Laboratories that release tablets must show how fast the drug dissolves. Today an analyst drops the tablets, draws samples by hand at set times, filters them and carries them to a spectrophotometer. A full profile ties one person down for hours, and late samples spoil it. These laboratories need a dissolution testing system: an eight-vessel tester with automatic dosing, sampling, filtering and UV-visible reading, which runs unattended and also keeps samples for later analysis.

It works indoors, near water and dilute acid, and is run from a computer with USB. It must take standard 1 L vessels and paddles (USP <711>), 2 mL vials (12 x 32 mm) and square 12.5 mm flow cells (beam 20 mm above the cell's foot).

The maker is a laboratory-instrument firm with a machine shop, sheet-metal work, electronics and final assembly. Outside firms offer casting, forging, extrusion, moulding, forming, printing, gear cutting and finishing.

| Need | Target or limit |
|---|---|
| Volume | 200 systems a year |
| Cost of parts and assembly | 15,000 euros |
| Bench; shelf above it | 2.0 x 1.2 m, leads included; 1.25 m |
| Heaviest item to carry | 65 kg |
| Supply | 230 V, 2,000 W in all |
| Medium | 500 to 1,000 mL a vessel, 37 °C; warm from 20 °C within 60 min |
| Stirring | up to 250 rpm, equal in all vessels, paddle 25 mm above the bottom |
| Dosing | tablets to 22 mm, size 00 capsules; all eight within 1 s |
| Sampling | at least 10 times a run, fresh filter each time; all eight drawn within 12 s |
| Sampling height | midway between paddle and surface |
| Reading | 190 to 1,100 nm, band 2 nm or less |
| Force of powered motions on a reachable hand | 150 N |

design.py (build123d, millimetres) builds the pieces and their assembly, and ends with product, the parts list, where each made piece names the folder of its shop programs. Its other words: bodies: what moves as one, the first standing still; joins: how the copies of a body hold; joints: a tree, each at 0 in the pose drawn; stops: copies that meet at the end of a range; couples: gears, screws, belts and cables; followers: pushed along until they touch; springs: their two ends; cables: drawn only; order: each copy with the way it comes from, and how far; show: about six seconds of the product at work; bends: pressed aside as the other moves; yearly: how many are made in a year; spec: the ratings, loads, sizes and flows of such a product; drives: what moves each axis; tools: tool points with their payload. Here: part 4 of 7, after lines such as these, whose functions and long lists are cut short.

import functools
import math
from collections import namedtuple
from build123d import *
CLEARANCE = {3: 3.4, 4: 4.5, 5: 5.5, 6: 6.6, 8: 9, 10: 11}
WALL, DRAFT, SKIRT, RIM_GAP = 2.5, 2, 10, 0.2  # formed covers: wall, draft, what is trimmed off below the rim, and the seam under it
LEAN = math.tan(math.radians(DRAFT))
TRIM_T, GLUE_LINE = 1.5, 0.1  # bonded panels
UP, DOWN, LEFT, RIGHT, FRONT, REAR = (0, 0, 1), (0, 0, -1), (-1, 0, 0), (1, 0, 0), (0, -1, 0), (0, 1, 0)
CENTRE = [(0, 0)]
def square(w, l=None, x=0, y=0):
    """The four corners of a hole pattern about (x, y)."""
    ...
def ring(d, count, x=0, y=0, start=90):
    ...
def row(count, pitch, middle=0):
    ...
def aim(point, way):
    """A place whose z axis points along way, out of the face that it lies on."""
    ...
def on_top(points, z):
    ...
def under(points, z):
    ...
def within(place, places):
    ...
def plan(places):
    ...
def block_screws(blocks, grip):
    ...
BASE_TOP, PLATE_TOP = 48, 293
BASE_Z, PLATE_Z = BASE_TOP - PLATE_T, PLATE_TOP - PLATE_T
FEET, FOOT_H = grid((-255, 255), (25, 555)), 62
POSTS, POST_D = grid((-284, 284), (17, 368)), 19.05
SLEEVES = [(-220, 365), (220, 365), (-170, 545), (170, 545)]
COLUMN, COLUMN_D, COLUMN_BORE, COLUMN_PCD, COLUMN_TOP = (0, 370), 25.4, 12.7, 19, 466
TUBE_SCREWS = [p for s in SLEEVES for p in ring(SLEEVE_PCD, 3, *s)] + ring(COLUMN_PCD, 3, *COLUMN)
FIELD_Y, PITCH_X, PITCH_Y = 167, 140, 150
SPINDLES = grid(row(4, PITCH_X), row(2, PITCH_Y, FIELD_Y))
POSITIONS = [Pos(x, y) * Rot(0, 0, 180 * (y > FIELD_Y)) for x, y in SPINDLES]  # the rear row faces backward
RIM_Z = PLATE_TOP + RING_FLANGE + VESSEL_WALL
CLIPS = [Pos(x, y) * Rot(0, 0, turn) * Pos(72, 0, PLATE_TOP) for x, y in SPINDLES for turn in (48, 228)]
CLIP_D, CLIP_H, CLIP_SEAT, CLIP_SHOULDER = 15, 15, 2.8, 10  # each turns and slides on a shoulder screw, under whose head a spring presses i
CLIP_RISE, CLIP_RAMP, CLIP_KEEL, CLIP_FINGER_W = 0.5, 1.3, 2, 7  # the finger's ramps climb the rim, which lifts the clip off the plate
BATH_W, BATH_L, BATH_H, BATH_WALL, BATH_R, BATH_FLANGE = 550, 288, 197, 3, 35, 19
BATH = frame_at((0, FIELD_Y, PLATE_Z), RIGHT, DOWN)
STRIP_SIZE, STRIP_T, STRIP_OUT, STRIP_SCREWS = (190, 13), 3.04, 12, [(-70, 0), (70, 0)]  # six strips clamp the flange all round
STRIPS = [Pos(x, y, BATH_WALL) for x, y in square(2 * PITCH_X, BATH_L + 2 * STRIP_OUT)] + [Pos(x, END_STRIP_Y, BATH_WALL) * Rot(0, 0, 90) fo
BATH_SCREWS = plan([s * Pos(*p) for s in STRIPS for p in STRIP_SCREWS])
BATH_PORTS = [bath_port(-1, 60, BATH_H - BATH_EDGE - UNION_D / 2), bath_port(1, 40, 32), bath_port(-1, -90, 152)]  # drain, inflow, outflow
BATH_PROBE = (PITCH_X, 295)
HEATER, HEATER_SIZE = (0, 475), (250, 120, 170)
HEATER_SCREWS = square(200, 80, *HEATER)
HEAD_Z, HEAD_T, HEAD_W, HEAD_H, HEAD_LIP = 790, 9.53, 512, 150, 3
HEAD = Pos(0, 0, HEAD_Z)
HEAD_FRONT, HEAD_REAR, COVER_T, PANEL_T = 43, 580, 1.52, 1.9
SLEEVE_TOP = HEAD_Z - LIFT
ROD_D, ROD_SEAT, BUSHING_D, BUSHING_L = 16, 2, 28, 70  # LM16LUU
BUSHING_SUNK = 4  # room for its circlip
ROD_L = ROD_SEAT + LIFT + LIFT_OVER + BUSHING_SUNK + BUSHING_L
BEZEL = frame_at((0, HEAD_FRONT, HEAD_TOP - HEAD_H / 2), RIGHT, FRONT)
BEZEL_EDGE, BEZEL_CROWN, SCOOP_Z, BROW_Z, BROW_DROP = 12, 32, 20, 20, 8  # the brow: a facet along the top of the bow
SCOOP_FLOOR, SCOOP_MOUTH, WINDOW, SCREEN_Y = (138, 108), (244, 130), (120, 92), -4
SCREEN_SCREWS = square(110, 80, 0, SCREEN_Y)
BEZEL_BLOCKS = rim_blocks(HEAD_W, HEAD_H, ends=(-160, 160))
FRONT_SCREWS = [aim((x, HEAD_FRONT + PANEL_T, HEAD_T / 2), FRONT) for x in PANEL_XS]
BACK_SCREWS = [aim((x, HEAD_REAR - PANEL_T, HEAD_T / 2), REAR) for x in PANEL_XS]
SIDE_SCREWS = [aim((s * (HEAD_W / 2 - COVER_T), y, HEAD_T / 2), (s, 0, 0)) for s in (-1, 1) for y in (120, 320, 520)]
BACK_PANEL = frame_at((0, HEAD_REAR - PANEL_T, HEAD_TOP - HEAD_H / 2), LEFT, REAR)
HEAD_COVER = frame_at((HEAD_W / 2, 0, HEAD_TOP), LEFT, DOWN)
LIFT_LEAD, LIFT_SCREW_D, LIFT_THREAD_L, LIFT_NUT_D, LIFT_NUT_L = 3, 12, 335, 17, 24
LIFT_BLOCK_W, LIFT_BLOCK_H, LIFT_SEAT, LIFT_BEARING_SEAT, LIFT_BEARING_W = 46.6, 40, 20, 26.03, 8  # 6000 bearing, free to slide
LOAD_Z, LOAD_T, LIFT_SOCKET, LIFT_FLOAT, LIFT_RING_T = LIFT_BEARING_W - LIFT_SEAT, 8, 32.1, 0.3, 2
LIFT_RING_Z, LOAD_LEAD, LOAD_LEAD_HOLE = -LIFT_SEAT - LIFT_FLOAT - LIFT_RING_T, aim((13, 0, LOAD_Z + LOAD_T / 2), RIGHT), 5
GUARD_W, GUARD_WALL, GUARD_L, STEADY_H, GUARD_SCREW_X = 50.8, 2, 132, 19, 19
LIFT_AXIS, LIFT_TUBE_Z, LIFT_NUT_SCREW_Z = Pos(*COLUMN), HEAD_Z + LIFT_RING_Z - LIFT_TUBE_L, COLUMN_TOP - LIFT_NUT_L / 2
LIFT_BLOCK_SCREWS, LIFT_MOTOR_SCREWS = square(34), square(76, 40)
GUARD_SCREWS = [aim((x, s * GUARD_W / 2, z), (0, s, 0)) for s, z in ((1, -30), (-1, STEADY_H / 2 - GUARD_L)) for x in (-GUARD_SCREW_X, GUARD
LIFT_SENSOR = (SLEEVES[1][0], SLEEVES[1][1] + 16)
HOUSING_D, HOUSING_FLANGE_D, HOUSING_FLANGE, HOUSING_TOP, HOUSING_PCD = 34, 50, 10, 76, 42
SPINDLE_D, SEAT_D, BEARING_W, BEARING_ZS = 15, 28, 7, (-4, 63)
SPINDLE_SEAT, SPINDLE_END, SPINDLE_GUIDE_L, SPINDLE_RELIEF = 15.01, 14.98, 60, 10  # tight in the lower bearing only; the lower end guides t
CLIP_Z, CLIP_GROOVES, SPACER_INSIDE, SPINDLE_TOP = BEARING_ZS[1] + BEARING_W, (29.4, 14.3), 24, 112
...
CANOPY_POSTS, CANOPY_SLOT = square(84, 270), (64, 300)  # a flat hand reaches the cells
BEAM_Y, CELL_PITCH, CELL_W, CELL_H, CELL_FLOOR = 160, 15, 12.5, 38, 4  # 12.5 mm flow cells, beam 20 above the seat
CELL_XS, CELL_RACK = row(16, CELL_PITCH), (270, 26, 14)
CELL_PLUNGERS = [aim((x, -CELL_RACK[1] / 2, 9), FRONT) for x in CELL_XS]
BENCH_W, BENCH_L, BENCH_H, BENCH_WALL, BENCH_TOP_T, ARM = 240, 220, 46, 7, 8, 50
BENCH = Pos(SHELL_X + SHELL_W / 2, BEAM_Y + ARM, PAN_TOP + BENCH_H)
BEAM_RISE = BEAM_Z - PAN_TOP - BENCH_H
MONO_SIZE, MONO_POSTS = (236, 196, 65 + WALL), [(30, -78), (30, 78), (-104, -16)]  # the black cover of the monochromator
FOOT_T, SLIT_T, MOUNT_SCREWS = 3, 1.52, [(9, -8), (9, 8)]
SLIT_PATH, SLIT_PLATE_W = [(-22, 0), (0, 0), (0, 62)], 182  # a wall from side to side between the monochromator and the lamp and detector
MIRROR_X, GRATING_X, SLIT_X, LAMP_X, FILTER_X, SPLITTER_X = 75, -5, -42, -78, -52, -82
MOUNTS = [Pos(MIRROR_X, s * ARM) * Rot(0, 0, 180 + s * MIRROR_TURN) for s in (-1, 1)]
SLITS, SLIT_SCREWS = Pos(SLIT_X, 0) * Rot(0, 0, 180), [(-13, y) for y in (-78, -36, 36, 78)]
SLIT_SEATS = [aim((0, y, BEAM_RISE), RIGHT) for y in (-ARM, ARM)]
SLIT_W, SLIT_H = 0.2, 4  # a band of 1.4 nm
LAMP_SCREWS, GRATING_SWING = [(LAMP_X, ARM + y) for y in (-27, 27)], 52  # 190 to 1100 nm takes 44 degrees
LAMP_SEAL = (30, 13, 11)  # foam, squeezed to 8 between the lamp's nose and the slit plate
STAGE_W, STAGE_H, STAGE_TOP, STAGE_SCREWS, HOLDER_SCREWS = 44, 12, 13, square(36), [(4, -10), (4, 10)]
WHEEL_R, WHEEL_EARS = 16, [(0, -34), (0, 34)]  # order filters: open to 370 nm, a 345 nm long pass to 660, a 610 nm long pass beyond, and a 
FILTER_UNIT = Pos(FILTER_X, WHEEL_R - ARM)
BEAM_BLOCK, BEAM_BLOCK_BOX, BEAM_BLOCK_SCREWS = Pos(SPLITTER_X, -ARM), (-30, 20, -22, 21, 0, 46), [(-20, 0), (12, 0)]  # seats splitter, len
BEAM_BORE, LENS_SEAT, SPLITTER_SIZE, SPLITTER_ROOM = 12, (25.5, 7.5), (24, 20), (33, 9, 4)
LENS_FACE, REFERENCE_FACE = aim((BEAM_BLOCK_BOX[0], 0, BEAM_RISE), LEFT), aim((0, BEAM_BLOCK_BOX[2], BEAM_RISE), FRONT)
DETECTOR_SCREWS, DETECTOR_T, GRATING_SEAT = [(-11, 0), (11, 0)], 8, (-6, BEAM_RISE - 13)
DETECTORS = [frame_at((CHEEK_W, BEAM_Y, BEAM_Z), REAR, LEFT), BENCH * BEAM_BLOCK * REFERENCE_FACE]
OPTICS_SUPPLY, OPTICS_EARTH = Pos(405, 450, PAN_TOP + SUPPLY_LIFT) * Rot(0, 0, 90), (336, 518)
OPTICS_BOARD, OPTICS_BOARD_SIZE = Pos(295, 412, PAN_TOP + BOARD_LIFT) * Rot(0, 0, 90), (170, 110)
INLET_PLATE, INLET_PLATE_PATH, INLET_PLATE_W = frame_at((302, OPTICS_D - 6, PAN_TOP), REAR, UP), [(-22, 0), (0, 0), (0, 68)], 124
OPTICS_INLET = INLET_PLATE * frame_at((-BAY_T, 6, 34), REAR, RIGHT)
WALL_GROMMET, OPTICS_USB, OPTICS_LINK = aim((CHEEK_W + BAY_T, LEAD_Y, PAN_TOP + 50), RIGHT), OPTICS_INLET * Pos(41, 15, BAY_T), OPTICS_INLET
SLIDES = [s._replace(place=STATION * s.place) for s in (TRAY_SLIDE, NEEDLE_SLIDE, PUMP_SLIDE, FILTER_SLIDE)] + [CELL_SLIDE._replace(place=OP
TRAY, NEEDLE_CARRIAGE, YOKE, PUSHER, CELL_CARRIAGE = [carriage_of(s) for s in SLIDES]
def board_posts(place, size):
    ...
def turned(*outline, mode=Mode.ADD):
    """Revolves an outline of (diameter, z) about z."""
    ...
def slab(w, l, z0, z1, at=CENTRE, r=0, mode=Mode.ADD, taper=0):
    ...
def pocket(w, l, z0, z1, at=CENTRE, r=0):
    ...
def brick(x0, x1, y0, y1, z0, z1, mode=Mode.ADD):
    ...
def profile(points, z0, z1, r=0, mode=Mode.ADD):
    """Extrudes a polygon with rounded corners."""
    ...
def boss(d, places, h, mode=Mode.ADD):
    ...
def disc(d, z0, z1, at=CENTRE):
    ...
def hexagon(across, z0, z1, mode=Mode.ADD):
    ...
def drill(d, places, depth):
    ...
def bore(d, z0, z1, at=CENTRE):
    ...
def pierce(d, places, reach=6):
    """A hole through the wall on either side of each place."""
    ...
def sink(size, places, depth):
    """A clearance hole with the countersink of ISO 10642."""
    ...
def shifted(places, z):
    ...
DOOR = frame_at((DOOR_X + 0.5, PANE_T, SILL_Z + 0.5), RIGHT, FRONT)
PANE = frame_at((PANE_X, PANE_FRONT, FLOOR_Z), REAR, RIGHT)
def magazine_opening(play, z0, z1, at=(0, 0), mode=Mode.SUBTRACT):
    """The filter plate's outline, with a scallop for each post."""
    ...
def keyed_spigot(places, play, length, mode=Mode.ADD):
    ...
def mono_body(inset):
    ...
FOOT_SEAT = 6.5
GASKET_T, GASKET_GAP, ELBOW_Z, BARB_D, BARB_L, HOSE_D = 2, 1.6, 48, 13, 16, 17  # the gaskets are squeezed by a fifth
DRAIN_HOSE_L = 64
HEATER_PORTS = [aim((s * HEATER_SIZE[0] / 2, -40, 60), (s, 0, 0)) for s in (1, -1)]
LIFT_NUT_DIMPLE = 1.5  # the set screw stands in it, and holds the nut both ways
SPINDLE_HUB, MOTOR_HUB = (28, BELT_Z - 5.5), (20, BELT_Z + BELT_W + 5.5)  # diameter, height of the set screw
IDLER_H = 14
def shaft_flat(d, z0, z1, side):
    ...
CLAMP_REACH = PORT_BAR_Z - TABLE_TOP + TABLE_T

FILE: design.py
def solenoid():
    with BuildPart() as case:
        disc(28, 0, 18)
        bore(4.1, 0, 18)
        bore(12.2, 5, 16)
        bore(3, 0, 7.5, SOLENOID_SCREWS)
    return case.part


PUSH_ON = CANNULA_D - 0.09


def tip_filter():
    with BuildPart() as tip:
        turned((0, -TIP_FILTER_DROP), (6, -TIP_FILTER_DROP), (6, 7), (PUSH_ON, 7), (PUSH_ON, 0), (0, 0))
    return tip.part


def line_union():
    with BuildPart() as union:
        turned((PUSH_ON, -7), (7, -7), (7, 6), (4, 9), (1.6, 9), (1.6, 0), (PUSH_ON, 0))
    return union.part


def thermistor():
    length = MANIFOLD_TOP - CANNULA_Z
    with BuildPart() as probe:
        turned((0, 0), (CANNULA_D, 0), (CANNULA_D, length), (6, length), (6, length + 12), (0, length + 12))
    return probe.part


def grommet(hole):
    with BuildPart() as rubber:
        turned((hole - 4, 2), (hole + 3, 2), (hole + 3, 0), (hole + 0.3, 0), (hole + 0.3, -BAY_T), (hole + 3, -BAY_T), (hole + 1, -BAY_T - 2), (hole - 4, -BAY_T - 2))
    return rubber.part


def deck_bushing():
    d = DECK_HOLE_D
    with BuildPart() as bushing:
        turned((d - 4, DECK_COLLAR), (d + 1, DECK_COLLAR), (d + 4, 0), (d + 0.3, 0), (d + 0.3, -FLOOR_T), (d - 1, -FLOOR_T - 1), (d - 4, -FLOOR_T - 1))
    return bushing.part


DRAIN_L, DRAIN_FLANGE, TROUGH_BARB_L, WASTE_HOSE_D, WASTE_END_L = 30, (18, 1), 19, 11, 12


def drain_fitting():
    with BuildPart() as fitting:
        turned((9, DRAIN_FLANGE[1]), DRAIN_FLANGE, (DRAIN_FLANGE[0], 0), (12, 0), (12, -17), (8, -17), (8, -DRAIN_L), (6.5, -DRAIN_L), (6.5, -1))
    return fitting.part


def trough_barb():
    with BuildPart() as fitting:
        hexagon(13, 0, 5)
        disc(12, -6, 0)
        disc(8, 5, TROUGH_BARB_L)
        bore(6.5, -6, TROUGH_BARB_L)
    return fitting.part


def gland():
    with BuildPart() as body:
        hexagon(24, 0, 5)
        turned((0, -15), (20, -15), (20, 8), (23, 8), (23, 19), (18, 24), (0, 24))
        bore(15, -15, 24)
    return body.part


def port_fitting():
    with BuildPart() as fitting:
        hexagon(5.5, 0, 2.5)
        disc(4, 2.5, 3)
        hexagon(5.5, 3, 7)
        disc(3, -FITTING_NOSE, 0)
        bore(0.9, -FITTING_NOSE, 7)
    return fitting.part


LUG_BARREL = (8, 0, 10)


def earth_lug():
    with BuildPart() as lug:
        disc(8, 0, LUG_T)
        brick(0, LUG_BARREL[0], -2.5, 2.5, 0, LUG_T)
        disc(5, 0, LUG_BARREL[2], [LUG_BARREL[:2]])
        bore(4.3, 0, LUG_T)
    return lug.part


def power_supply():
    w, l, h = SUPPLY_SIZE
    with BuildPart() as supply:
        slab(w, l, 0, h)
        brick(-w / 2, 14 - w / 2, -l / 2 + 2, l / 2 - 2, 14, h, Mode.SUBTRACT)
        pocket(3, l - 24, h - 1, h, [(x, 0) for x in row(14, 9, 8)])
        bore(3, 0, 5, SUPPLY_SCREWS)
    return supply.part


def mains_inlet():
    with BuildPart() as inlet:
        slab(56, 50, -5, 0, r=4)
        slab(INLET_CUT[0] - 0.6, INLET_CUT[1] - 0.6, -INLET_DEPTH, 3, r=2)
        pocket(25, 18, -12, 3, [(-8, 0)], r=2)  # IEC 60320 C14
        slab(10, 18, 3, 6, [(15, 0)])
        bore(CLEARANCE[3], -5, 0, INLET_SCREWS)
    return inlet.part


def inlet_boot():
    w, l = (side - 0.6 - BOOT_STRETCH for side in INLET_CUT)
    with BuildPart() as boot:
        slab(w + 5, l + 5, -BOOT_DEPTH, -5, r=3.5)
        pocket(w, l, 1.2 - BOOT_DEPTH, -5, r=1)
        bore(3.5, -BOOT_DEPTH, -INLET_DEPTH, [(x, 0) for x in INLET_TABS])
    return boot.part


def lead_bush():
    with BuildPart() as rubber:
        turned((3.2, 1.5), (8, 1.5), (8, 0), (LOAD_LEAD_HOLE + 0.3, 0), (LOAD_LEAD_HOLE + 0.3, -GUARD_WALL), (3.2, -GUARD_WALL))
    return rubber.part


def tester_screen():
    with BuildPart() as screen:
        slab(130, 102, 0, SCOOP_Z - WALL)
        bore(3, 0, 6, [(x, y - SCREEN_Y) for x, y in SCREEN_SCREWS])
    return screen.part


def station_screen():
    with BuildPart() as screen:
        slab(POD_WINDOW[0] + 12, POD_WINDOW[1] + 12, -WALL - 9, -WALL)
    return screen.part


def rocker_switch():
    with BuildPart() as switch:
        slab(21, 15, 0, 2)
        slab(19, 12.7, -11, 0)
        slab(7.8, 4.8, -17.1, -11)
        with BuildSketch(Plane.XZ):
            Polygon((-8.3, 2), (8.3, 2), (8.3, 5.1), (-8.3, 3), align=None)
        extrude(amount=5, both=True)
    return switch.part


def panel_part(d, head_d, head_h):
    """A button or socket with a threaded barrel for a panel nut."""
    with BuildPart() as part:
        turned((0, -14), (d, -14), (d, 0), (head_d, 0), (head_d, head_h - 1), (head_d - 2, head_h), (d - 4, head_h), (d - 4, head_h - 1), (0, head_h - 1))
    return part.part


def knob_screw():
    with BuildPart() as knob:
        turned((0, -12), (6, -12), (6, 0), (22, 0), (22, 15), (20, 16), (0, 16))
    return knob.part


HINGE_DOG = (360 - DOOR_SWING) / 2


def hinge_half(moving):
    door, pane = PANE_T - DOOR_PIVOT[1], PANE_X - DOOR_PIVOT[0]
    with BuildPart() as half:
        if moving:
            brick(-30, -6.5, door, door + 3.3, 0, HINGE_H)
            profile([(-7, door), (-3.5, door), (-2, 0), (0, 0), (0, 2), (-2, door + 3.3), (-7, door + 3.3)], 12.2, HINGE_H)
            disc(6, 12, HINGE_H)
            drill(3, shifted(LEAF_HOLES, -PANE_T), 3.3)
        else:
            brick(pane - 3.3, pane, 6, 24, 0, HINGE_H)
            profile([(pane - 3.3, 6), (-2, 2), (0, 0), (2, 2), (0, 7.4), (pane - 3.3, 7.4)], 0, 8.8)
            disc(6, 0, 9)
            drill(3, shifted(JAMB_SCREWS, -PANE_T), 3.3)
        with BuildSketch(Plane.XY.offset(9)):
            Circle(3)
            Polygon((0, 0), *[(9 * math.cos(a), 9 * math.sin(a)) for a in (math.radians(HINGE_DOG * (moving + k / 2)) for k in range(3))], align=None, mode=Mode.INTERSECT)
        extrude(amount=3)
    return half.part


def vial():
    with BuildPart() as glass:
        turned((0, 0), (VIAL_D - 0.4, 0), (VIAL_D - 0.4, 22), (8.5, 26), (8.5, 27.5), (VIAL_D - 0.4, 27.5), (VIAL_D - 0.4, VIAL_H), (6, VIAL_H), (6, 25), (9.6, 21), (9.6, 1), (0, 1))
    return glass.part


def needle():
    with BuildPart() as part:
        hexagon(7, 0, 7)
        turned((0, 0), (5, 0), (5, -4), (1.6, -6), (1.6, 3 - NEEDLE_L), (0.9, -NEEDLE_L), (0, -NEEDLE_L))
        bore(0.8, -NEEDLE_L, 7)
    return part.part


OUTLET, INLET = [aim((0, 0, PUMP_PORT_Z), way) for way in (FRONT, REAR)]


def pump_barrel():
    with BuildPart() as barrel:
        turned((0, 0), (PIVOT_D, 0), (BARREL_D, 1), (BARREL_D, BARREL_L), (0, BARREL_L))
        keyed_spigot([Pos()], 0, SPIGOT_L)
        boss(6, [OUTLET, INLET], PORT_REACH)
        bore(PISTON_D + 0.06, BARREL_FLOOR, BARREL_L)  # lapped to a few microns
        boss(1.6, [OUTLET, INLET], PORT_REACH, Mode.SUBTRACT)
        drill(4, under(CENTRE, -SPIGOT_L), 11)
    return barrel.part


def pump_piston():
    tip = PISTON_Z + PISTON_L
    with BuildPart() as piston:
        disc(PISTON_D, PISTON_Z, tip)
        pocket(GROOVE_SIZE[0], 2 * GROOVE_SIZE[1], tip - GROOVE_L, tip, [(0, -PISTON_D / 2)])
        disc(STUB_D, PISTON_Z - JOINT_SOCKET, PISTON_Z)
        shaft_flat(STUB_D, PISTON_Z - JOINT_SOCKET, PISTON_Z - 1, 1)
    return piston.part


JOINT_TAPS = [aim((0, JOINT_D / 2, z), REAR) for z in (JOINT_SCREW_Z, JOINT_L - JOINT_SCREW_Z)]


def universal_joint():
    """Two forks on a block with crossed pins."""
    middle = JOINT_L / 2
    with BuildPart() as joint:
        disc(JOINT_D, 0, JOINT_L)
        pocket(JOINT_D, JOINT_D, middle - 4, middle + 4, square(JOINT_D + 5.5))
        pocket(JOINT_D, JOINT_D, middle - 4, middle - 3, [(s * (JOINT_D / 2 + 2.75), 0) for s in (-1, 1)])
        pocket(JOINT_D, JOINT_D, middle + 3, middle + 4, [(0, s * (JOINT_D / 2 + 2.75)) for s in (-1, 1)])
        drill(STUB_D + 0.02, on_top(CENTRE, JOINT_L) + under(CENTRE, 0), JOINT_SOCKET + 0.2)
        drill(3, JOINT_TAPS, JOINT_D / 2)
    return joint.part


def relief_valve():
    with BuildPart() as valve:
        hexagon(RELIEF_D - 2, 0, PORT_THREAD)
        disc(RELIEF_D, PORT_THREAD, RELIEF_H - 4)
        hexagon(5.5, RELIEF_H - 4, RELIEF_H)
        boss(4, [RELIEF_VENT * Pos(0, 0, -5)], 5)
        bore(6, 0, PORT_THREAD)
        bore(0.9, PORT_THREAD, RELIEF_H)
    return valve.part


def clinch_nut():
    with BuildPart() as nut:
        turned((3, -0.9), (CLINCH_HOLE, -0.9), (CLINCH_HOLE, 0), (6.3, 0), (6.3, 1.5), (3, 1.5))
    return nut.part


def valve_motor():
    with BuildPart() as motor:
        disc(34, 0, 28)
        slab(35, 35, 28, 58, r=3)
        disc(12, -2, 0)
        bore(6.1, -2, 6)
        bore(18.2, 6, 50)
        bore(3, 0, 6, VALVE_SCREWS)
    return motor.part


def valve_block():
    with BuildPart() as block:
        slab(*VALVE_BLOCK[:2], 0, VALVE_BLOCK[2], r=2)
        disc(19, VALVE_BLOCK[2], VALVE_BLOCK[2] + 30, [(0, y) for y in VALVE_YS])
        bore(CLEARANCE[4], 0, VALVE_BLOCK[2], VALVE_BLOCK_SCREWS)
    return block.part


def filter_plates(count):
    with BuildPart() as plates:
        magazine_opening(0, 0, count * FILTER_T, mode=Mode.ADD)
        bore(17, count * FILTER_T - 0.5, count * FILTER_T, FILTER_PORTS)
        disc(14, count * FILTER_T - 0.5, count * FILTER_T, FILTER_PORTS)
        bore(1.7, 0, count * FILTER_T, FILTER_PORTS)
        bore(REGISTER_D + 0.3, 0, count * FILTER_T, REGISTER_HOLES)
    return plates.part


def register_pin():
    with BuildPart() as pin:
        turned((0, -REGISTER_TIP), (REGISTER_D - 2 * REGISTER_TIP, -REGISTER_TIP), (REGISTER_D, 0), (REGISTER_D, TABLE_T), (6, TABLE_T), (6, TABLE_T + 1.5), (0, TABLE_T + 1.5))
    return pin.part


def waste_bin():
    w, l, h = BIN_SIZE
    with BuildPart() as box:
        slab(w, l, 0, h)
        brick(BIN_WALL - w / 2, w / 2 - BIN_WALL, BIN_WALL - l / 2, l / 2, BIN_WALL, h - BIN_WALL, Mode.SUBTRACT)
        bore(CLEARANCE[5], 0, BIN_WALL, BIN_SCREWS)
    return box.part


def thumb_screw():
    with BuildPart() as part:
        turned((0, -8), (4, -8), (4, 0), (15.2, 0), (16, 0.4), (16, 3.1), (15.2, 3.5), (0, 3.5))
    return part.part


def flanged_insert():
    """Its knurled shank is pressed in from behind the wall, so that the screw draws it tight."""
    with BuildPart() as insert:
        turned((4, 2.5), (9, 2.5), (9, 0), (INSERT_SEAT + 0.04, 0), (INSERT_SEAT + 0.04, -2.3), (4, -2.3))
    return insert.part


def ball_plunger():
    with BuildPart() as plunger:
        tip = (CELL_W - CELL_RACK[1]) / 2
        turned((0, tip), (0.6, tip), (1.5, tip + 0.4), (3, tip + 0.4), (3, tip + 7.4), (0, tip + 7.4))
        hexagon(1.5, tip + 6, tip + 7.4, Mode.SUBTRACT)
    return plunger.part


def slit():
    with BuildPart() as foil:
        disc(12.7, 0, 0.5)
        pocket(SLIT_W, SLIT_H, 0, 0.5)
    return foil.part


def lens():
    with BuildPart() as glass:
        disc(25.4, 0, 7)
        with Locations((0, 0, 7 - 18.4)):
            Sphere(18.4, rotation=(90, 0, 0), mode=Mode.INTERSECT)
    return glass.part


CELL_NIPPLES = [(0, -3), (0, 3)]


def flow_cell():
    with BuildPart() as cell:
        slab(CELL_W, CELL_W, 0, CELL_H)
        disc(4.5, CELL_H, CELL_H + 8, CELL_NIPPLES)
        pierce(3, [aim((0, 0, 20), FRONT)], CELL_W)
    return cell.part


def flash_lamp():
    with BuildPart() as lamp:
        slab(44, 42, 0, 50)
        slab(20, 66, 0, FOOT_T, r=3)
        boss(LAMP_SEAL[0] + 2, [aim((22, 0, BEAM_RISE), RIGHT)], 6)
        bore(CLEARANCE[4], 0, FOOT_T, [(0, y - ARM) for x, y in LAMP_SCREWS])
    return lamp.part


def mirror_glass():
    with BuildPart() as glass:
        disc(25.4, 0, 6)
        with Locations((0, 0, 5.5 + 2 * (MIRROR_X - SLIT_X))):
            Sphere(2 * (MIRROR_X - SLIT_X), rotation=(90, 0, 0), mode=Mode.SUBTRACT)
    return glass.part


def mirror_mount():
    """Its front plate rests on a ball and two fine screws, which tilt the mirror both ways."""
    low, high = BEAM_RISE - 17, BEAM_RISE + 17
    with BuildPart() as mount:
        brick(-18, 14, -17, 17, 0, FOOT_T)
        brick(-18, -9, -17, 17, 0, high)
        brick(-6, 3, -17, 17, low, high)
        boss(5, [aim((-9, y, BEAM_RISE + z), RIGHT) for y, z in square(24)[:3]], 3)
        boss(9, [aim((-18, y, BEAM_RISE + z), LEFT) for y, z in square(24)[1:3]], 12)
        drill(25.5, [aim((3, 0, BEAM_RISE), RIGHT)], 3)
        bore(CLEARANCE[4], 0, FOOT_T, MOUNT_SCREWS)
    return mount.part


def wall_seal():
    w, (_, high) = SLIT_PLATE_W / 2 - 6, SLIT_PATH[-1]
    with BuildPart() as foam:
        brick(SLIT_X - 3, SLIT_X, -BENCH_L / 2, BENCH_L / 2, 0, MONO_SIZE[2])
        add(mono_body(WALL), mode=Mode.INTERSECT)
        brick(SLIT_X - 3, SLIT_X, -w, w, 0, high - 4, Mode.SUBTRACT)
    return foam.part


def detector():
    with BuildPart() as head:
        slab(30, 16, 0, DETECTOR_T, r=2)
        bore(BEAM_BORE, 0, 2)
        bore(CLEARANCE[3], 0, DETECTOR_T, DETECTOR_SCREWS)
    return head.part


WHEEL_AXIS = aim((0, 0, BEAM_RISE), RIGHT)


def filter_case():
    with BuildPart() as case:
        brick(-6, 6, -27, 27, 0, BEAM_RISE + 27)
        slab(12, 78, 0, FOOT_T, r=2)
        boss(20, [aim((-6, 17, BEAM_RISE), LEFT)], 20)
        pierce(49, [WHEEL_AXIS], 2.1)
        pierce(5.1, [WHEEL_AXIS], 5)
        pierce(10, [WHEEL_AXIS * Pos(-WHEEL_R, 0)], 7)
        bore(CLEARANCE[4], 0, FOOT_T, WHEEL_EARS)
    return case.part


def filter_wheel():
    windows = ring(2 * WHEEL_R, 4, start=180)
    with BuildPart() as wheel:
        disc(48, -2, 2)
        disc(5, -4.9, 4.9)
        bore(10, -2, 2, windows[:1])
        bore(10, 1, 2, windows[1:3])
    return wheel.part


def grating_stage():
    with BuildPart() as stage:
        slab(STAGE_W, STAGE_W, 0, STAGE_H, r=2)
        brick(STAGE_W / 2, STAGE_W / 2 + 34, -10, 10, 0, 18)
        bore(34.1, 2, STAGE_H)
        bore(38.1, 2, 5)
        sink(3, on_top(STAGE_SCREWS, STAGE_H), STAGE_H)
    return stage.part


def grating_table():
    with BuildPart() as table:
        disc(34, 2.05, STAGE_TOP)
        disc(38, 2.05, 4.95)
        bore(3, STAGE_TOP - 6.5, STAGE_TOP, HOLDER_SCREWS)
    return table.part


# ---------------------------------------------------------------- where each piece stands
def at_head(places):
    return within(HEAD, places)


def at_station(places):
    return within(STATION, places)


def at_optics(places):
    return within(OPTICS, places)


def every(places, *inner):
    return [p * q for p in places for q in inner]


def radial(places, r, z):
    """A set screw's place at the front of each hub, with its socket r from the axis."""
    return every(places, aim((0, -r, z), FRONT))


VESSELS, SPINDLE_AXES = on_top(SPINDLES, PLATE_TOP), on_top(SPINDLES, HEAD_Z)
COLLARS, DOSE_POSTS = every(SPINDLE_AXES, Rot(0, 0, -60)), every(at_head(DROPPERS), Rot(0, 0, -90))
LIFT_HEAD, MOTOR_FACE = HEAD * LIFT_AXIS, HEAD * Pos(*SPINDLE_MOTOR, HEAD_T + MOTOR_POST_L)
MOTOR_AXIS = HEAD * Pos(*SPINDLE_MOTOR)
DIP_MOTOR = HEAD * DIP_AXIS * aim((0, 0, HEAD_T + DIP_POST_L + MOTOR_PLATE_T), DOWN)
ELBOWS = [BATH * p * Pos(0, 0, GASKET_GAP) * Rot(0, 0, turn) for p, turn in zip(BATH_PORTS, (-20, 130, 180))]
BARBS = every(ELBOWS, aim((22, 0, ELBOW_Z), RIGHT)) + within(Pos(*HEATER, BASE_TOP), shifted(HEATER_PORTS, 2))
CHANGER, BIN_SEATS, HATCH_SEATS = STATION * MAGAZINE, within(STATION * HOOD * BIN, on_top(BIN_SCREWS, 0)), within(STATION * HOOD * HATCH, on_top(HATCH_SCREWS, 0))
PANEL_SEATS = at_head(shifted(FRONT_SCREWS + BACK_SCREWS, PANEL_T) + shifted(SIDE_SCREWS, COVER_T))
PARTITION_SEATS = within(STATION * PARTITION, on_top(PARTITION_SCREWS, SKIN_T))
ON_TRAY, ON_BENCH = TRAY * Pos(0, 0, TRAY_CARRIER_T), OPTICS * BENCH
STEPPERS = [motor_of(s) * Rot(0, 0, 180 * (s.name == "needles")) for s in SLIDES]
FLANGE_NUTS = [motor_of(s) * Pos(0, 0, FRAME_T + NUT_SUNK + s.at) for s in SLIDES]
HOMED_SLIDES = [s for s in SLIDES if s.name != "needles"]
SHORT_SLIDES, LONG_SLIDES = [[s for s in SLIDES if s.stroke == stroke] for stroke in (SHORT, LONG)]
GEARS = every(within(YOKE, PISTONS + [VALVE_MOTOR]), aim((0, 0, -CARRIER_T - 0.1), DOWN))
CLAMP_FACE = STATION * CLAMP * Pos(0, 0, TABLE_TOP - TABLE_T)
PUMP_BARRELS = within(STATION * BARREL_BRACKET, BARRELS)
DRAINS = [STATION * Pos(*DRIP_DRAIN, DECK_TOP + DRIP_WALL), CHANGER * Pos(*PAN_DRAIN, TABLE_TOP + PAN_WALL - DRAIN_FLANGE[1])]
WASTE_ENDS = [DRAINS[0] * aim((0, 0, WASTE_END_L - DRAIN_L), DOWN), STATION * GUTTER * GUTTER_DRAIN * Pos(0, 0, TROUGH_BARB_L - WASTE_END_L), DRAINS[1] * aim((0, 0, WASTE_END_L - DRAIN_L), DOWN)]
GRATING_AXIS = OPTICS * BENCH * Pos(GRATING_X, 0)
BOARDS = [(HEAD * HEAD_BOARD, HEAD_BOARD_SIZE), (STATION * STATION_BOARD, STATION_BOARD_SIZE), (OPTICS * OPTICS_BOARD, OPTICS_BOARD_SIZE)]
SUPPLIES = [HEAD * HEAD_SUPPLY, STATION * STATION_SUPPLY, OPTICS * OPTICS_SUPPLY]
INLETS = [HEAD * HEAD_INLET, STATION * STATION_INLET, OPTICS * OPTICS_INLET]
INLET_PANELS = (PANEL_T, SKIN_T, BAY_T)
EARTH_SEATS = [HEAD * Pos(*HEAD_EARTH, HEAD_T), STATION * Pos(*STATION_EARTH, FLOOR_TOP), OPTICS * Pos(*OPTICS_EARTH, PAN_TOP)]
BOND_SEATS = every(INLETS, *under([BOND_STUD], 0)) + [STATION * LEFT_STUD]
BLOCKS = [within(HEAD * BEZEL, BEZEL_BLOCKS), within(STATION * HOOD, HOOD_BLOCKS), within(OPTICS * SHELL, SHELL_BLOCKS), within(OPTICS * CHEEK, CHEEK_BLOCKS), within(OPTICS * NOSE, NOSE_BLOCKS)]

AT = {
    "Base plate": [Pos(0, 0, BASE_Z)], "Vessel plate": [Pos(0, 0, PLATE_Z)],
    "Levelling foot": on_top(FEET, 0), "Foot pad": on_top(FEET, 0), "Foot nut": on_top(FEET, BASE_Z - 5), "Foot cap": on_top(FEET, FOOT_H),
    "Corner post": on_top(POSTS, BASE_TOP), "Guide sleeve": on_top(SLEEVES, BASE_TOP), "Lift column": on_top([COLUMN], BASE_TOP),
    "Linear bushing": on_top(SLEEVES, SLEEVE_TOP - BUSHING_SUNK - BUSHING_L), "Lift nut": on_top([COLUMN], COLUMN_TOP),
    "Bath": [BATH], "Bath union": within(BATH, BATH_PORTS), "Dip tube": [BATH * BATH_PORTS[0]], "Hose elbow": ELBOWS,
    "Bath gasket": within(BATH, every(BATH_PORTS, *[Pos(0, 0, middle - GASKET_T / 2) for middle in (-BATH_WALL - GASKET_GAP / 2, GASKET_GAP / 2)])),
    "Drain hose": BARBS[:1], "Drain tap": shifted(BARBS[:1], DRAIN_HOSE_L), "Hose end": BARBS[1:], "Hose clamp": shifted(BARBS[1:] + BARBS[:1], 4) + shifted(BARBS[:1], DRAIN_HOSE_L - 11),
    "Bath strip": within(BATH, STRIPS), "Heater circulator": on_top([HEATER], BASE_TOP), "Bath probe": on_top([BATH_PROBE], PLATE_TOP),

    "Centring ring": VESSELS, "Vessel": on_top(SPINDLES, RIM_Z), "Vessel clip": shifted(CLIPS, CLIP_RISE), "Clip spring": shifted(CLIPS, CLIP_RISE + CLIP_SEAT), "Clip screw": CLIPS,
    "Head plate": [HEAD], "Head cover": [HEAD * HEAD_COVER], "Bulkhead": [HEAD * BEZEL * Pos(0, 0, -PANEL_T)], "Back panel": [HEAD * BACK_PANEL], "Bezel": [HEAD * BEZEL],
    "Tester screen": [HEAD * BEZEL * Pos(0, SCREEN_Y)], "Cover block": sum(BLOCKS, []),
    "Guide rod": on_top(SLEEVES, HEAD_Z + ROD_SEAT - ROD_L), "Rod washer": under(SLEEVES, HEAD_Z + ROD_SEAT - ROD_L),
    "Lift block": [LIFT_HEAD], "Lift steady": [LIFT_HEAD], "Lift guard": [LIFT_HEAD], "Lead bush": [LIFT_HEAD * aim((GUARD_W / 2, 0, LOAD_LEAD.position.Z), RIGHT)], "Lift tube": on_top([COLUMN], LIFT_TUBE_Z), "Lift screw": [LIFT_HEAD],
    "Lift bearing inner ring": [LIFT_HEAD * Pos(0, 0, -LIFT_SEAT)], "Lift bearing outer ring": [LIFT_HEAD * Pos(0, 0, -LIFT_SEAT)],
    "Load washer": [LIFT_HEAD * Pos(0, 0, LOAD_Z)], "Lift circlip": [LIFT_HEAD * Pos(0, 0, LOAD_Z)], "Lift support ring": [LIFT_HEAD * Pos(0, 0, LIFT_RING_Z)], "Serrated washer": PANEL_SEATS + PARTITION_SEATS,
    "Lift motor": [LIFT_HEAD * Pos(0, 0, HEAD_T)], "Lift worm wheel": [LIFT_HEAD * Pos(0, 0, HEAD_T)], "Head home sensor": at_head([Pos(*LIFT_SENSOR, 0.3), Pos(*DIP_SENSOR, GUIDE_Z + DIP_OVER + 0.3)]),
    "Spindle housing": at_head(POSITIONS), "Bearing spacer": shifted(SPINDLE_AXES, BEARING_ZS[0] + BEARING_W),
    "Spindle bearing inner ring": every(SPINDLE_AXES, *[Pos(0, 0, z) for z in BEARING_ZS]), "Spindle bearing outer ring": every(SPINDLE_AXES, *[Pos(0, 0, z) for z in BEARING_ZS]),
    "Housing circlip": shifted(SPINDLE_AXES, CLIP_Z) + on_top(SLEEVES, SLEEVE_TOP - BUSHING_SUNK), "Spindle circlip": every(SPINDLE_AXES, Pos(0, 0, SPINDLE_CLIP_Z) * Rot(0, 0, 180)),
    "Inner spacer": shifted(SPINDLE_AXES, BEARING_ZS[0] + BEARING_W), "Distance ring": shifted(SPINDLE_AXES, CLIP_Z), "Height ring": shifted(COLLARS, COLLAR_TOP),
    "Spindle": SPINDLE_AXES, "Spindle pulley": at_head(POSITIONS), "Shaft collar": COLLARS, "Paddle shaft": STIRRERS,
    "Drive dog": every(COLLARS, Pos(*DOG_AT, COLLAR_TOP - DOG_SUNK)), "Shaft brake": shifted(COLLARS, BRAKE_Z + BRAKE_GROOVE[1] / 2),
    "Paddle stem": shifted(STIRRERS, BLADE_Z), "Paddle blade": every(STIRRERS, aim((0, BLADE_T / 2, BLADE_Z), FRONT)),
    "Motor spacer": within(MOTOR_AXIS, on_top(MOTOR_POSTS, HEAD_T)), "Motor plate": [MOTOR_FACE], "Spindle motor": [MOTOR_FACE], "Spindle motor rotor": [MOTOR_FACE], "Motor pulley": [MOTOR_AXIS],
    "Idler post": on_top(IDLERS, HEAD_Z + HEAD_T), "Idler hub": on_top(IDLERS, HEAD_Z + HEAD_T + IDLER_POST_L), "Idler roller": on_top(IDLERS, HEAD_Z + HEAD_T + IDLER_POST_L), "Belt": [HEAD * Pos(0, 0, BELT_Z)],
    "Evaporation cover": shifted(at_head(POSITIONS), LID_Z), "Cover seal": shifted(at_head(POSITIONS), LID_Z), "Cover hanger": every(at_head(POSITIONS), Pos(*HANGER, LID_TOP)),
    "Dose solenoid": shifted(at_head(DROPPERS), HEAD_T), "Dose armature": shifted(at_head(DROPPERS), HEAD_T), "Dose post": DOSE_POSTS, "Dose pin": shifted(at_head(DROPPERS), DOSE_PIN_Z),
    "Dose cup": every(at_head(DROPPERS), Rot(0, 0, DOSE_PARKED) * Pos(DOSE_ARM, 0, CUP_TOP)), "Dose shutter": every(at_head(DROPPERS), Rot(0, 0, DOSE_PARKED) * Pos(0, 0, CUP_TOP - CUP_H)),
    "Manifold": [HEAD * Pos(0, 0, MANIFOLD_Z)], "Cannula holder": shifted(at_head(HOLDERS), MANIFOLD_Z - HOLDER_H),
    "Cannula": every(at_head(HOLDERS), *on_top(PORTS[:2], CANNULA_Z)), "Line union": every(at_head(HOLDERS), *on_top(PORTS[:2], CANNULA_Z + CANNULA_L)),
    "Tip filter": every(at_head(HOLDERS), *on_top(PORTS[:1], CANNULA_Z)), "Thermistor probe": every(at_head(HOLDERS), *on_top(PORTS[2:], CANNULA_Z)),
    "Guide foot": on_top(GUIDES, HEAD_Z + MANIFOLD_TOP), "Manifold rod": on_top(GUIDES, HEAD_Z + GUIDE_Z), "Manifold bush": on_top(GUIDES, HEAD_Z), "Bush circlip": under(GUIDES, HEAD_Z), "Manifold washer": on_top(GUIDES, HEAD_Z + BUSH_TOP + DIP),
    "Push tube": [HEAD * DIP_AXIS * Pos(0, 0, MANIFOLD_TOP)], "Stepper spacer": within(HEAD * DIP_AXIS, on_top(DIP_POSTS, HEAD_T)), "Stepper plate": [HEAD * DIP_AXIS * Pos(0, 0, HEAD_T + DIP_POST_L)],
    "Stepper": STEPPERS, "Manifold stepper": [DIP_MOTOR], "Manifold lead screw": [DIP_MOTOR], "Short lead screw": [motor_of(s) for s in SHORT_SLIDES], "Long lead screw": [motor_of(s) for s in LONG_SLIDES],
    "Flange nut": FLANGE_NUTS, "Lead nut": [HEAD * DIP_AXIS * aim((0, 0, PUSH_TUBE_TOP), DOWN)],
    "Short frame": [s.place for s in SHORT_SLIDES], "Long frame": [s.place for s in LONG_SLIDES],
    "Short rail": [s.place * Pos(0, 0, FRAME_T) for s in SHORT_SLIDES], "Long rail": [s.place * Pos(0, 0, FRAME_T) for s in LONG_SLIDES],
    "Rail block": [carriage_of(s, FRAME_T) for s in SLIDES], "Carriage": [carriage_of(s) for s in SLIDES],
    "Home sensor": [s.place * aim((frame_length(s.stroke) - FRAME_T + 0.3, *SENSOR_AT), RIGHT) for s in HOMED_SLIDES] + within(YOKE, under([VALVE_SENSOR], VALVE_SENSOR_Z)),
    "Needle home sensor": at_station(on_top([NEEDLE_SENSOR], NEEDLE_BAR_TOP + 0.5)), "Needle sensor nut": at_station(on_top([NEEDLE_SENSOR], DECK_TOP)),
    "Sensor nut": [s.place * aim((frame_length(s.stroke), *SENSOR_AT), RIGHT) for s in HOMED_SLIDES] + within(YOKE, under([VALVE_SENSOR], 0))
    + at_station(on_top([DOOR_SWITCH, HOOD_SWITCH], DECK_TOP) + under([DOOR_SWITCH, HOOD_SWITCH], DECK_Z)), "Head sensor nut": on_top([LIFT_SENSOR, DIP_SENSOR], HEAD_Z + HEAD_T),
    "Tester board": [BOARDS[0][0]], "Station board": [BOARDS[1][0]], "Optics board": [BOARDS[2][0]], "Board spacer": [p for b in BOARDS for p in board_posts(*b)],
    "Power supply": SUPPLIES, "Mains inlet": INLETS, "Earth lug": EARTH_SEATS + BOND_SEATS, "Earth nut": shifted(BOND_SEATS, LUG_T),
    "Inlet nut": every(INLETS, *under(INLET_SCREWS, -5)), "Inlet boot": INLETS, "Supply spacer": every(SUPPLIES[1:], *on_top(SUPPLY_SCREWS, -SUPPLY_LIFT)),
    "Cable gland": on_top(HEAD_GLANDS, HEAD_Z + HEAD_T) + at_station(STATION_GLANDS), "Gland nut": under(HEAD_GLANDS, HEAD_Z) + every(at_station(STATION_GLANDS), *under(CENTRE, -SKIN_T)),
    "Grommet": within(STATION * PARTITION, PARTITION_PORTS) + [OPTICS * WALL_GROMMET] + at_station(WASTE_PORTS), "Wide grommet": [STATION * PARTITION * LEAD_PORT], "Deck bushing": at_station(on_top(DECK_HOLES, DECK_TOP)),
    "Station floor": [STATION * Pos(0, 0, FLOOR_Z)], "Station deck": [STATION * Pos(0, 0, DECK_Z)], "Station pillar": at_station(on_top(PILLARS, FLOOR_TOP)),
    "Plinth": [STATION * STATION_MIDDLE * Pos(0, 0, FLOOR_Z - PLINTH_H)], "Station foot": within(STATION * STATION_MIDDLE, on_top(STATION_FEET, 0)),
    "Left panel": [STATION * LEFT_PANEL], "Right panel": [STATION * RIGHT_PANEL], "Partition": [STATION * PARTITION], "Power switch": [STATION * ROCKER],
    "Clinch nut": every(at_station(FLANGE_SCREWS), *under(CENTRE, -2 * SKIN_T)),
    "Door": [STATION * DOOR], "Side pane": [STATION * PANE], "Door handle": [STATION * HANDLE], "Hinge door leaf": at_station(HINGES), "Hinge jamb leaf": at_station(HINGES),
    "Hood": [STATION * HOOD], "Screen pod": [STATION * HOOD * POD_FACE], "Station screen": [STATION * HOOD * POD_FACE], "Side hatch": [STATION * HOOD * HATCH],
    "USB socket": [STATION * HOOD * USB_PORT, OPTICS * OPTICS_USB], "Link socket": [OPTICS * OPTICS_LINK], "Roof knob": [STATION * HOOD * ROOF_LATCH], "Hood keeper": [STATION * KEEPER],
    "Panel nut": [STATION * HOOD * USB_PORT * aim((0, 0, -WALL), DOWN)] + every(at_optics([OPTICS_USB, OPTICS_LINK]), aim((0, 0, -BAY_T), DOWN)) + at_station(under([DRIP_DRAIN], DECK_Z))
    + within(CHANGER, under([PAN_DRAIN], TABLE_TOP - TABLE_T)),
    "Tray carrier": [TRAY], "Locating peg": within(ON_TRAY, on_top(TRAY_PEGS, 0)) + block_screws(BLOCKS[1], 0), "Vial tray": [ON_TRAY], "Rinse trough": [ON_TRAY], "Trough barb": [ON_TRAY * TROUGH_DRAIN, STATION * GUTTER * GUTTER_DRAIN],
    "Gutter": [STATION * GUTTER], "Waste hose end": WASTE_ENDS, "Waste hose clip": shifted(WASTE_ENDS, 3), "Leak sensor": [STATION * LEAK_STRIP], "Clamp pan": [CHANGER * Pos(0, 0, TABLE_TOP)],
    "Drip tray": [STATION * DRIP_TRAY], "Drain fitting": DRAINS, "Stub bar": [YOKE * STUB_BAR], "Stub bush": within(YOKE, PISTONS),
    "Vial": within(TRAY, on_top(WELLS[::ROWS], TRAY_CARRIER_T + TRAY_T - WELL_DEPTH)),
    "Needle hanger": [STATION * NEEDLE_HANGER], "Vial stripper": [STATION * STRIPPER], "Needle bar": [NEEDLE_CARRIAGE], "Needle": within(NEEDLE_CARRIAGE, NEEDLES),
    "Pump yoke": [YOKE], "Barrel bracket": [STATION * BARREL_BRACKET], "Pump barrel": PUMP_BARRELS, "Pump piston": within(YOKE, PISTONS),
    "Drive stub": within(YOKE, PISTONS), "Universal joint": shifted(within(YOKE, PISTONS), STUB_SHOULDER), "Relief valve": every(PUMP_BARRELS, OUTLET * Pos(0, 0, PORT_REACH - PORT_THREAD)),
    "Pivot ring": shifted(PUMP_BARRELS, -BRACKET_T - PIVOT_GAP / 2), "Pivot washer": every(PUMP_BARRELS, *under(CENTRE, -SPIGOT_L)),
    "Piston gear": GEARS[:-1], "Valve gear": GEARS[-1:], "Valve motor": [YOKE * VALVE_MOTOR], "Valve motor rotor": [YOKE * VALVE_MOTOR],
    "Diverter valves": [STATION * VALVES], "Door switch": at_station(on_top([DOOR_SWITCH, HOOD_SWITCH], DECK_Z - 6)),
    "Door magnet": at_station([aim((DOOR_SWITCH[0], PANE_T, DECK_Z - 6), REAR), HOOD * aim((WALL + 8 * LEAN, HOOD_SWITCH[1], 8), (1, 0, -LEAN))]),
    "Table spacer": within(CHANGER, on_top(TABLE_POSTS, DECK_TOP)), "Filter table": [CHANGER * Pos(0, 0, TABLE_TOP - TABLE_T)], "Filter pusher": [PUSHER],
    "Magazine spacer": within(CHANGER, on_top(MAGAZINE_LEGS, TABLE_TOP)), "Front filter rail": [CHANGER * Pos(0, 0, TRACK_Z)], "Rear filter rail": [CHANGER * Pos(0, 0, TRACK_Z)],
    "Magazine plate": [CHANGER * Pos(0, 0, MAGAZINE_Z)], "Magazine post": within(CHANGER, on_top(MAGAZINE_POSTS, MAGAZINE_Z + TABLE_T)),
    "Filter plate": [CHANGER * Pos(CLAMP_X, 0, MAGAZINE_Z - FILTER_T)], "Filter stack": [CHANGER * Pos(0, 0, TABLE_TOP + CARRIAGE_TOP + CARRIER_T)],
    "Clamp actuator": [CLAMP_FACE], "Clamp plunger": [CLAMP_FACE], "Splash cap": [CLAMP_FACE * Pos(0, 0, 31)], "Port bar": [CLAMP_FACE * aim((0, 0, CLAMP_REACH + TABLE_T), DOWN)],
    "Port seal": within(CHANGER, on_top(CLAMP_PORTS, MAGAZINE_Z - FILTER_T - O_RING_SEAT[1] / 2) + on_top(CLAMP_PORTS, MAGAZINE_Z + O_RING_SEAT[1] / 2)),
    "Register pin": within(STATION * CLAMP, on_top(REGISTER_HOLES, MAGAZINE_Z)), "Port fitting": within(CHANGER, under(CLAMP_PORTS, PORT_BAR_Z) + on_top(CLAMP_PORTS, MAGAZINE_Z + TABLE_T)),
    "Waste bin": [STATION * HOOD * BIN], "Bin screw": shifted(BIN_SEATS, BIN_WALL), "Bin insert": every(BIN_SEATS, *under(CENTRE, -WALL)), "Hatch insert": every(HATCH_SEATS, *under(CENTRE, -WALL)),
    "Optics pan": [OPTICS * Pos(0, 0, PAN_Z)], "Optics foot": at_optics(on_top(OPTICS_FEET, 0)), "Optics shell": [OPTICS * SHELL], "Front trim": [OPTICS * SHELL * TRIM],
    "Power button": [OPTICS * SHELL * BUTTON], "Button nut": [OPTICS * SHELL * BUTTON * aim((0, 0, -WALL), DOWN)],
    "Cheek": [OPTICS * CHEEK], "Cheek panel": within(OPTICS * CHEEK, CHEEK_PANELS), "Bay wall": [OPTICS * BAY_WALL], "Bay front": [OPTICS * BAY_FRONT], "Bay lid": [OPTICS * BAY_LID], "Bay post": at_optics(on_top(BAY_POSTS, PAN_TOP)), "Inlet plate": [OPTICS * INLET_PLATE],
    "Changer cover": [OPTICS * NOSE], "Canopy": [OPTICS * CANOPY], "Canopy post": at_optics(on_top(plan(within(CANOPY, on_top(CANOPY_POSTS, 0))), PAN_TOP)),
    "Cell carrier": [CELL_CARRIAGE], "Cell rack": [CELL_CARRIAGE * Pos(0, 0, CARRIER_T)], "Ball plunger": within(CELL_CARRIAGE * Pos(0, 0, CARRIER_T), CELL_PLUNGERS),
    "Flow cell": [CELL_CARRIAGE * Pos(x, 0, CARRIER_T + CELL_FLOOR) for x in CELL_XS[:8]],
    "Optical bench": [ON_BENCH], "Mirror mount": within(ON_BENCH, MOUNTS), "Concave mirror": every(within(ON_BENCH, MOUNTS), WHEEL_AXIS), "Monochromator cover": [ON_BENCH], "Cover spacer": within(ON_BENCH, on_top(MONO_POSTS, 0)),
    "Slit plate": [ON_BENCH * SLITS], "Wall seal": [ON_BENCH], "Flash lamp": [ON_BENCH * Pos(LAMP_X, ARM)], "Lamp seal": [ON_BENCH * aim((SLIT_X, ARM, BEAM_RISE), LEFT)],
    "Slit": within(ON_BENCH * SLITS, SLIT_SEATS), "Filter wheel case": [ON_BENCH * FILTER_UNIT], "Filter wheel": [ON_BENCH * FILTER_UNIT * WHEEL_AXIS],
    "Beam block": [ON_BENCH * BEAM_BLOCK], "Lens": [ON_BENCH * BEAM_BLOCK * LENS_FACE * Pos(0, 0, -LENS_SEAT[1])], "Beam splitter": [ON_BENCH * BEAM_BLOCK * Rot(0, 0, 135) * WHEEL_AXIS],
    "Detector": at_optics(DETECTORS), "Detector nut": within(OPTICS * DETECTORS[0], under(DETECTOR_SCREWS, -BAY_T)),
    "Grating holder": [GRATING_AXIS], "Grating": [GRATING_AXIS * aim((GRATING_SEAT[0], 0, BEAM_RISE), RIGHT)], "Grating stage": [GRATING_AXIS], "Grating table": [GRATING_AXIS],
}

CAP, ROUND, SUNK, SET = "ISO4762", "ISO7380", "ISO10642", "ISO4026"
SCREWS = {  # standard, thread, length, places; set screws, and screws in metal parts that turn or travel, go in with medium thread lock
    "Post screw": (SUNK, 6, 25, under(POSTS, BASE_Z) + on_top(POSTS, PLATE_TOP)),
    "Sleeve screw": (SUNK, 4, 20, under(TUBE_SCREWS + HEATER_SCREWS, BASE_Z)),
    "Lift nut screw": (SET, 4, 6, [aim((COLUMN[0], COLUMN[1] + LIFT_NUT_D / 2 - LIFT_NUT_DIMPLE + 6, LIFT_NUT_SCREW_Z), REAR)]),
    "Bath screw": (ROUND, 4, 12, within(BATH, on_top(BATH_SCREWS, BATH_WALL + STRIP_T))),
    "Rod screw": (ROUND, 6, 20, on_top(SLEEVES, HEAD_Z + HEAD_T)),
    "Stop screw": (ROUND, 6, 12, shifted(AT["Rod washer"] + AT["Manifold washer"], 1.6)),
    "Head panel screw": (ROUND, 4, 10, shifted(PANEL_SEATS, SERRATED_T)),
    "Screen screw": (ROUND, 3, 6, within(HEAD * BEZEL, under(SCREEN_SCREWS, -PANEL_T))),
    "Block screw": (ROUND, 4, 12, block_screws(BLOCKS[0], PANEL_T) + block_screws(BLOCKS[3] + BLOCKS[4], BAY_T)),
    "Hatch screw": (ROUND, 4, 6, shifted(HATCH_SEATS, TRIM_T)),
    "Keeper screw": (SUNK, 4, 16, within(STATION * KEEPER, under(KEEPER_SCREWS, -TABLE_T))),
    "Shell screw": (CAP, 4, 16, block_screws(BLOCKS[2], PAN_T)),
    "Lift block screw": (SUNK, 4, 20, within(LIFT_HEAD, on_top(LIFT_BLOCK_SCREWS, HEAD_T))),

    "Guard screw": (ROUND, 3, 8, within(LIFT_HEAD, GUARD_SCREWS)),
    "Lift motor screw": (ROUND, 5, 12, within(LIFT_HEAD, on_top(LIFT_MOTOR_SCREWS, HEAD_T + 4))),
    "Housing screw": (CAP, 3, 16, every(at_head(HOUSING_SCREWS), *under(CENTRE, -HOUSING_FLANGE))),
    "Pulley screw": (SET, 4, 6, radial(AT["Spindle pulley"], SPINDLE_END / 2 + 6, SPINDLE_HUB[1]) + radial([MOTOR_AXIS], 4 - FLAT + 6, MOTOR_HUB[1])),
    "Collar screw": (SET, 3, 3, radial(AT["Shaft collar"], SPINDLE_END / 2 + 3, COLLAR_SCREW_Z)),
    "Height screw": (CAP, 3, 10, every(AT["Height ring"], HEIGHT_SCREW)),
    "Motor screw": (ROUND, 4, 10, within(MOTOR_FACE, on_top(MOTOR_SCREWS, MOTOR_PLATE_T))),
    "Spacer screw": (ROUND, 5, 12, within(MOTOR_FACE, on_top(MOTOR_POSTS, MOTOR_PLATE_T)) + within(AT["Stepper plate"][0], on_top(DIP_POSTS, MOTOR_PLATE_T))),
    "Idler screw": (ROUND, 5, 25, shifted(AT["Idler hub"], IDLER_H)),
    "Idler post screw": (SUNK, 5, 20, under(IDLERS, HEAD_Z)),
    "Hanger screw": (CAP, 4, 16, every(at_head(POSITIONS), Pos(*HANGER, HEAD_T))),
    "Lid screw": (ROUND, 4, 10, every(at_head(POSITIONS), *under([HANGER], LID_TOP - LID_T))),
    "Solenoid screw": (CAP, 3, 16, every(at_head(DROPPERS), *under(SOLENOID_SCREWS, 0))),
    "Dose screw": (SET, 3, 4, radial(DOSE_POSTS, 2 + 4, DOSE_SCREW_Z)),
    "Holder screw": (CAP, 3, 16, shifted(at_head(HOLDERS), MANIFOLD_TOP)),
    "Guide screw": (ROUND, 6, 30, under(GUIDES, HEAD_Z + MANIFOLD_Z)),
    "Push tube screw": (ROUND, 10, 20, under([(0, FIELD_Y)], HEAD_Z + MANIFOLD_Z)),
    "Stepper screw": (ROUND, 3, 6, within(DIP_MOTOR, on_top(STEPPER_SCREWS, MOTOR_PLATE_T))),
    "Slide motor screw": (ROUND, 3, 6, every(STEPPERS, *on_top(STEPPER_SCREWS, FRAME_T))),
    "Nut screw": (ROUND, 3, 8, every(FLANGE_NUTS, *under(NUT_SCREWS, -FLANGE_NUT[2]))),
    "Actuator screw": (SUNK, 3, 10, within(CLAMP_FACE, on_top(STEPPER_SCREWS, TABLE_T))),
    "Rail screw": (SUNK, 4, 8, [p for s in SLIDES for p in within(s.place, under(rail_screws(s.stroke), 0))]),
    "Frame screw": (ROUND, 4, 8, [p for s in SLIDES for p in seats_of(s, FRAME_T)]),
    "Carriage screw": (SUNK, 3, 40, every([NEEDLE_CARRIAGE, YOKE, PUSHER, CELL_CARRIAGE], *on_top(RUNNER_SCREWS, CARRIER_T))),
    "Tray screw": (SUNK, 3, 45, within(TRAY, on_top(RUNNER_SCREWS, TRAY_CARRIER_T))),
    "Board screw": (ROUND, 3, 6, shifted(AT["Board spacer"], BOARD_LIFT + BOARD_T)),
    "Head supply screw": (CAP, 3, 14, within(SUPPLIES[0], under(SUPPLY_SCREWS, -HEAD_T))),
    "Station supply screw": (SUNK, 3, 25, within(SUPPLIES[1], under(SUPPLY_SCREWS, -SUPPLY_LIFT - FLOOR_T))),
    "Optics supply screw": (ROUND, 3, 20, within(SUPPLIES[2], under(SUPPLY_SCREWS, -SUPPLY_LIFT - PAN_T))),
    "Inlet screw": (ROUND, 3, 10, [p for inlet, t in zip(INLETS, INLET_PANELS) for p in within(inlet, on_top(INLET_SCREWS, t))]),
    "Earth screw": (ROUND, 4, 8, shifted(EARTH_SEATS, LUG_T) + [seat * aim((0, 0, -t), DOWN) for seat, t in zip(BOND_SEATS, (*INLET_PANELS, SKIN_T))]),
    "Pillar screw": (SUNK, 6, 20, at_station(under(PILLARS, FLOOR_Z) + on_top(PILLARS, DECK_TOP))),
    "Foot screw": (CAP, 4, 12, every(AT["Station foot"] + AT["Optics foot"], *under(CENTRE, FOOT_SEAT))),
    "Skin screw": (ROUND, 3, 8, at_station(LEFT_SCREWS + RIGHT_SCREWS)),
    "Flange screw": (ROUND, 3, 6, at_station(SILL_SCREWS + FLANGE_SCREWS)),
    "Pane screw": (ROUND, 3, 12, at_station(PANE_SCREWS)),
    "Hinge screw": (ROUND, 3, 8, at_station(LEAF_SCREWS) + every(at_station(HINGES), *JAMB_SCREWS)),
    "Handle screw": (ROUND, 3, 12, within(STATION * HANDLE, under(HANDLE_SCREWS, -PANE_T))),
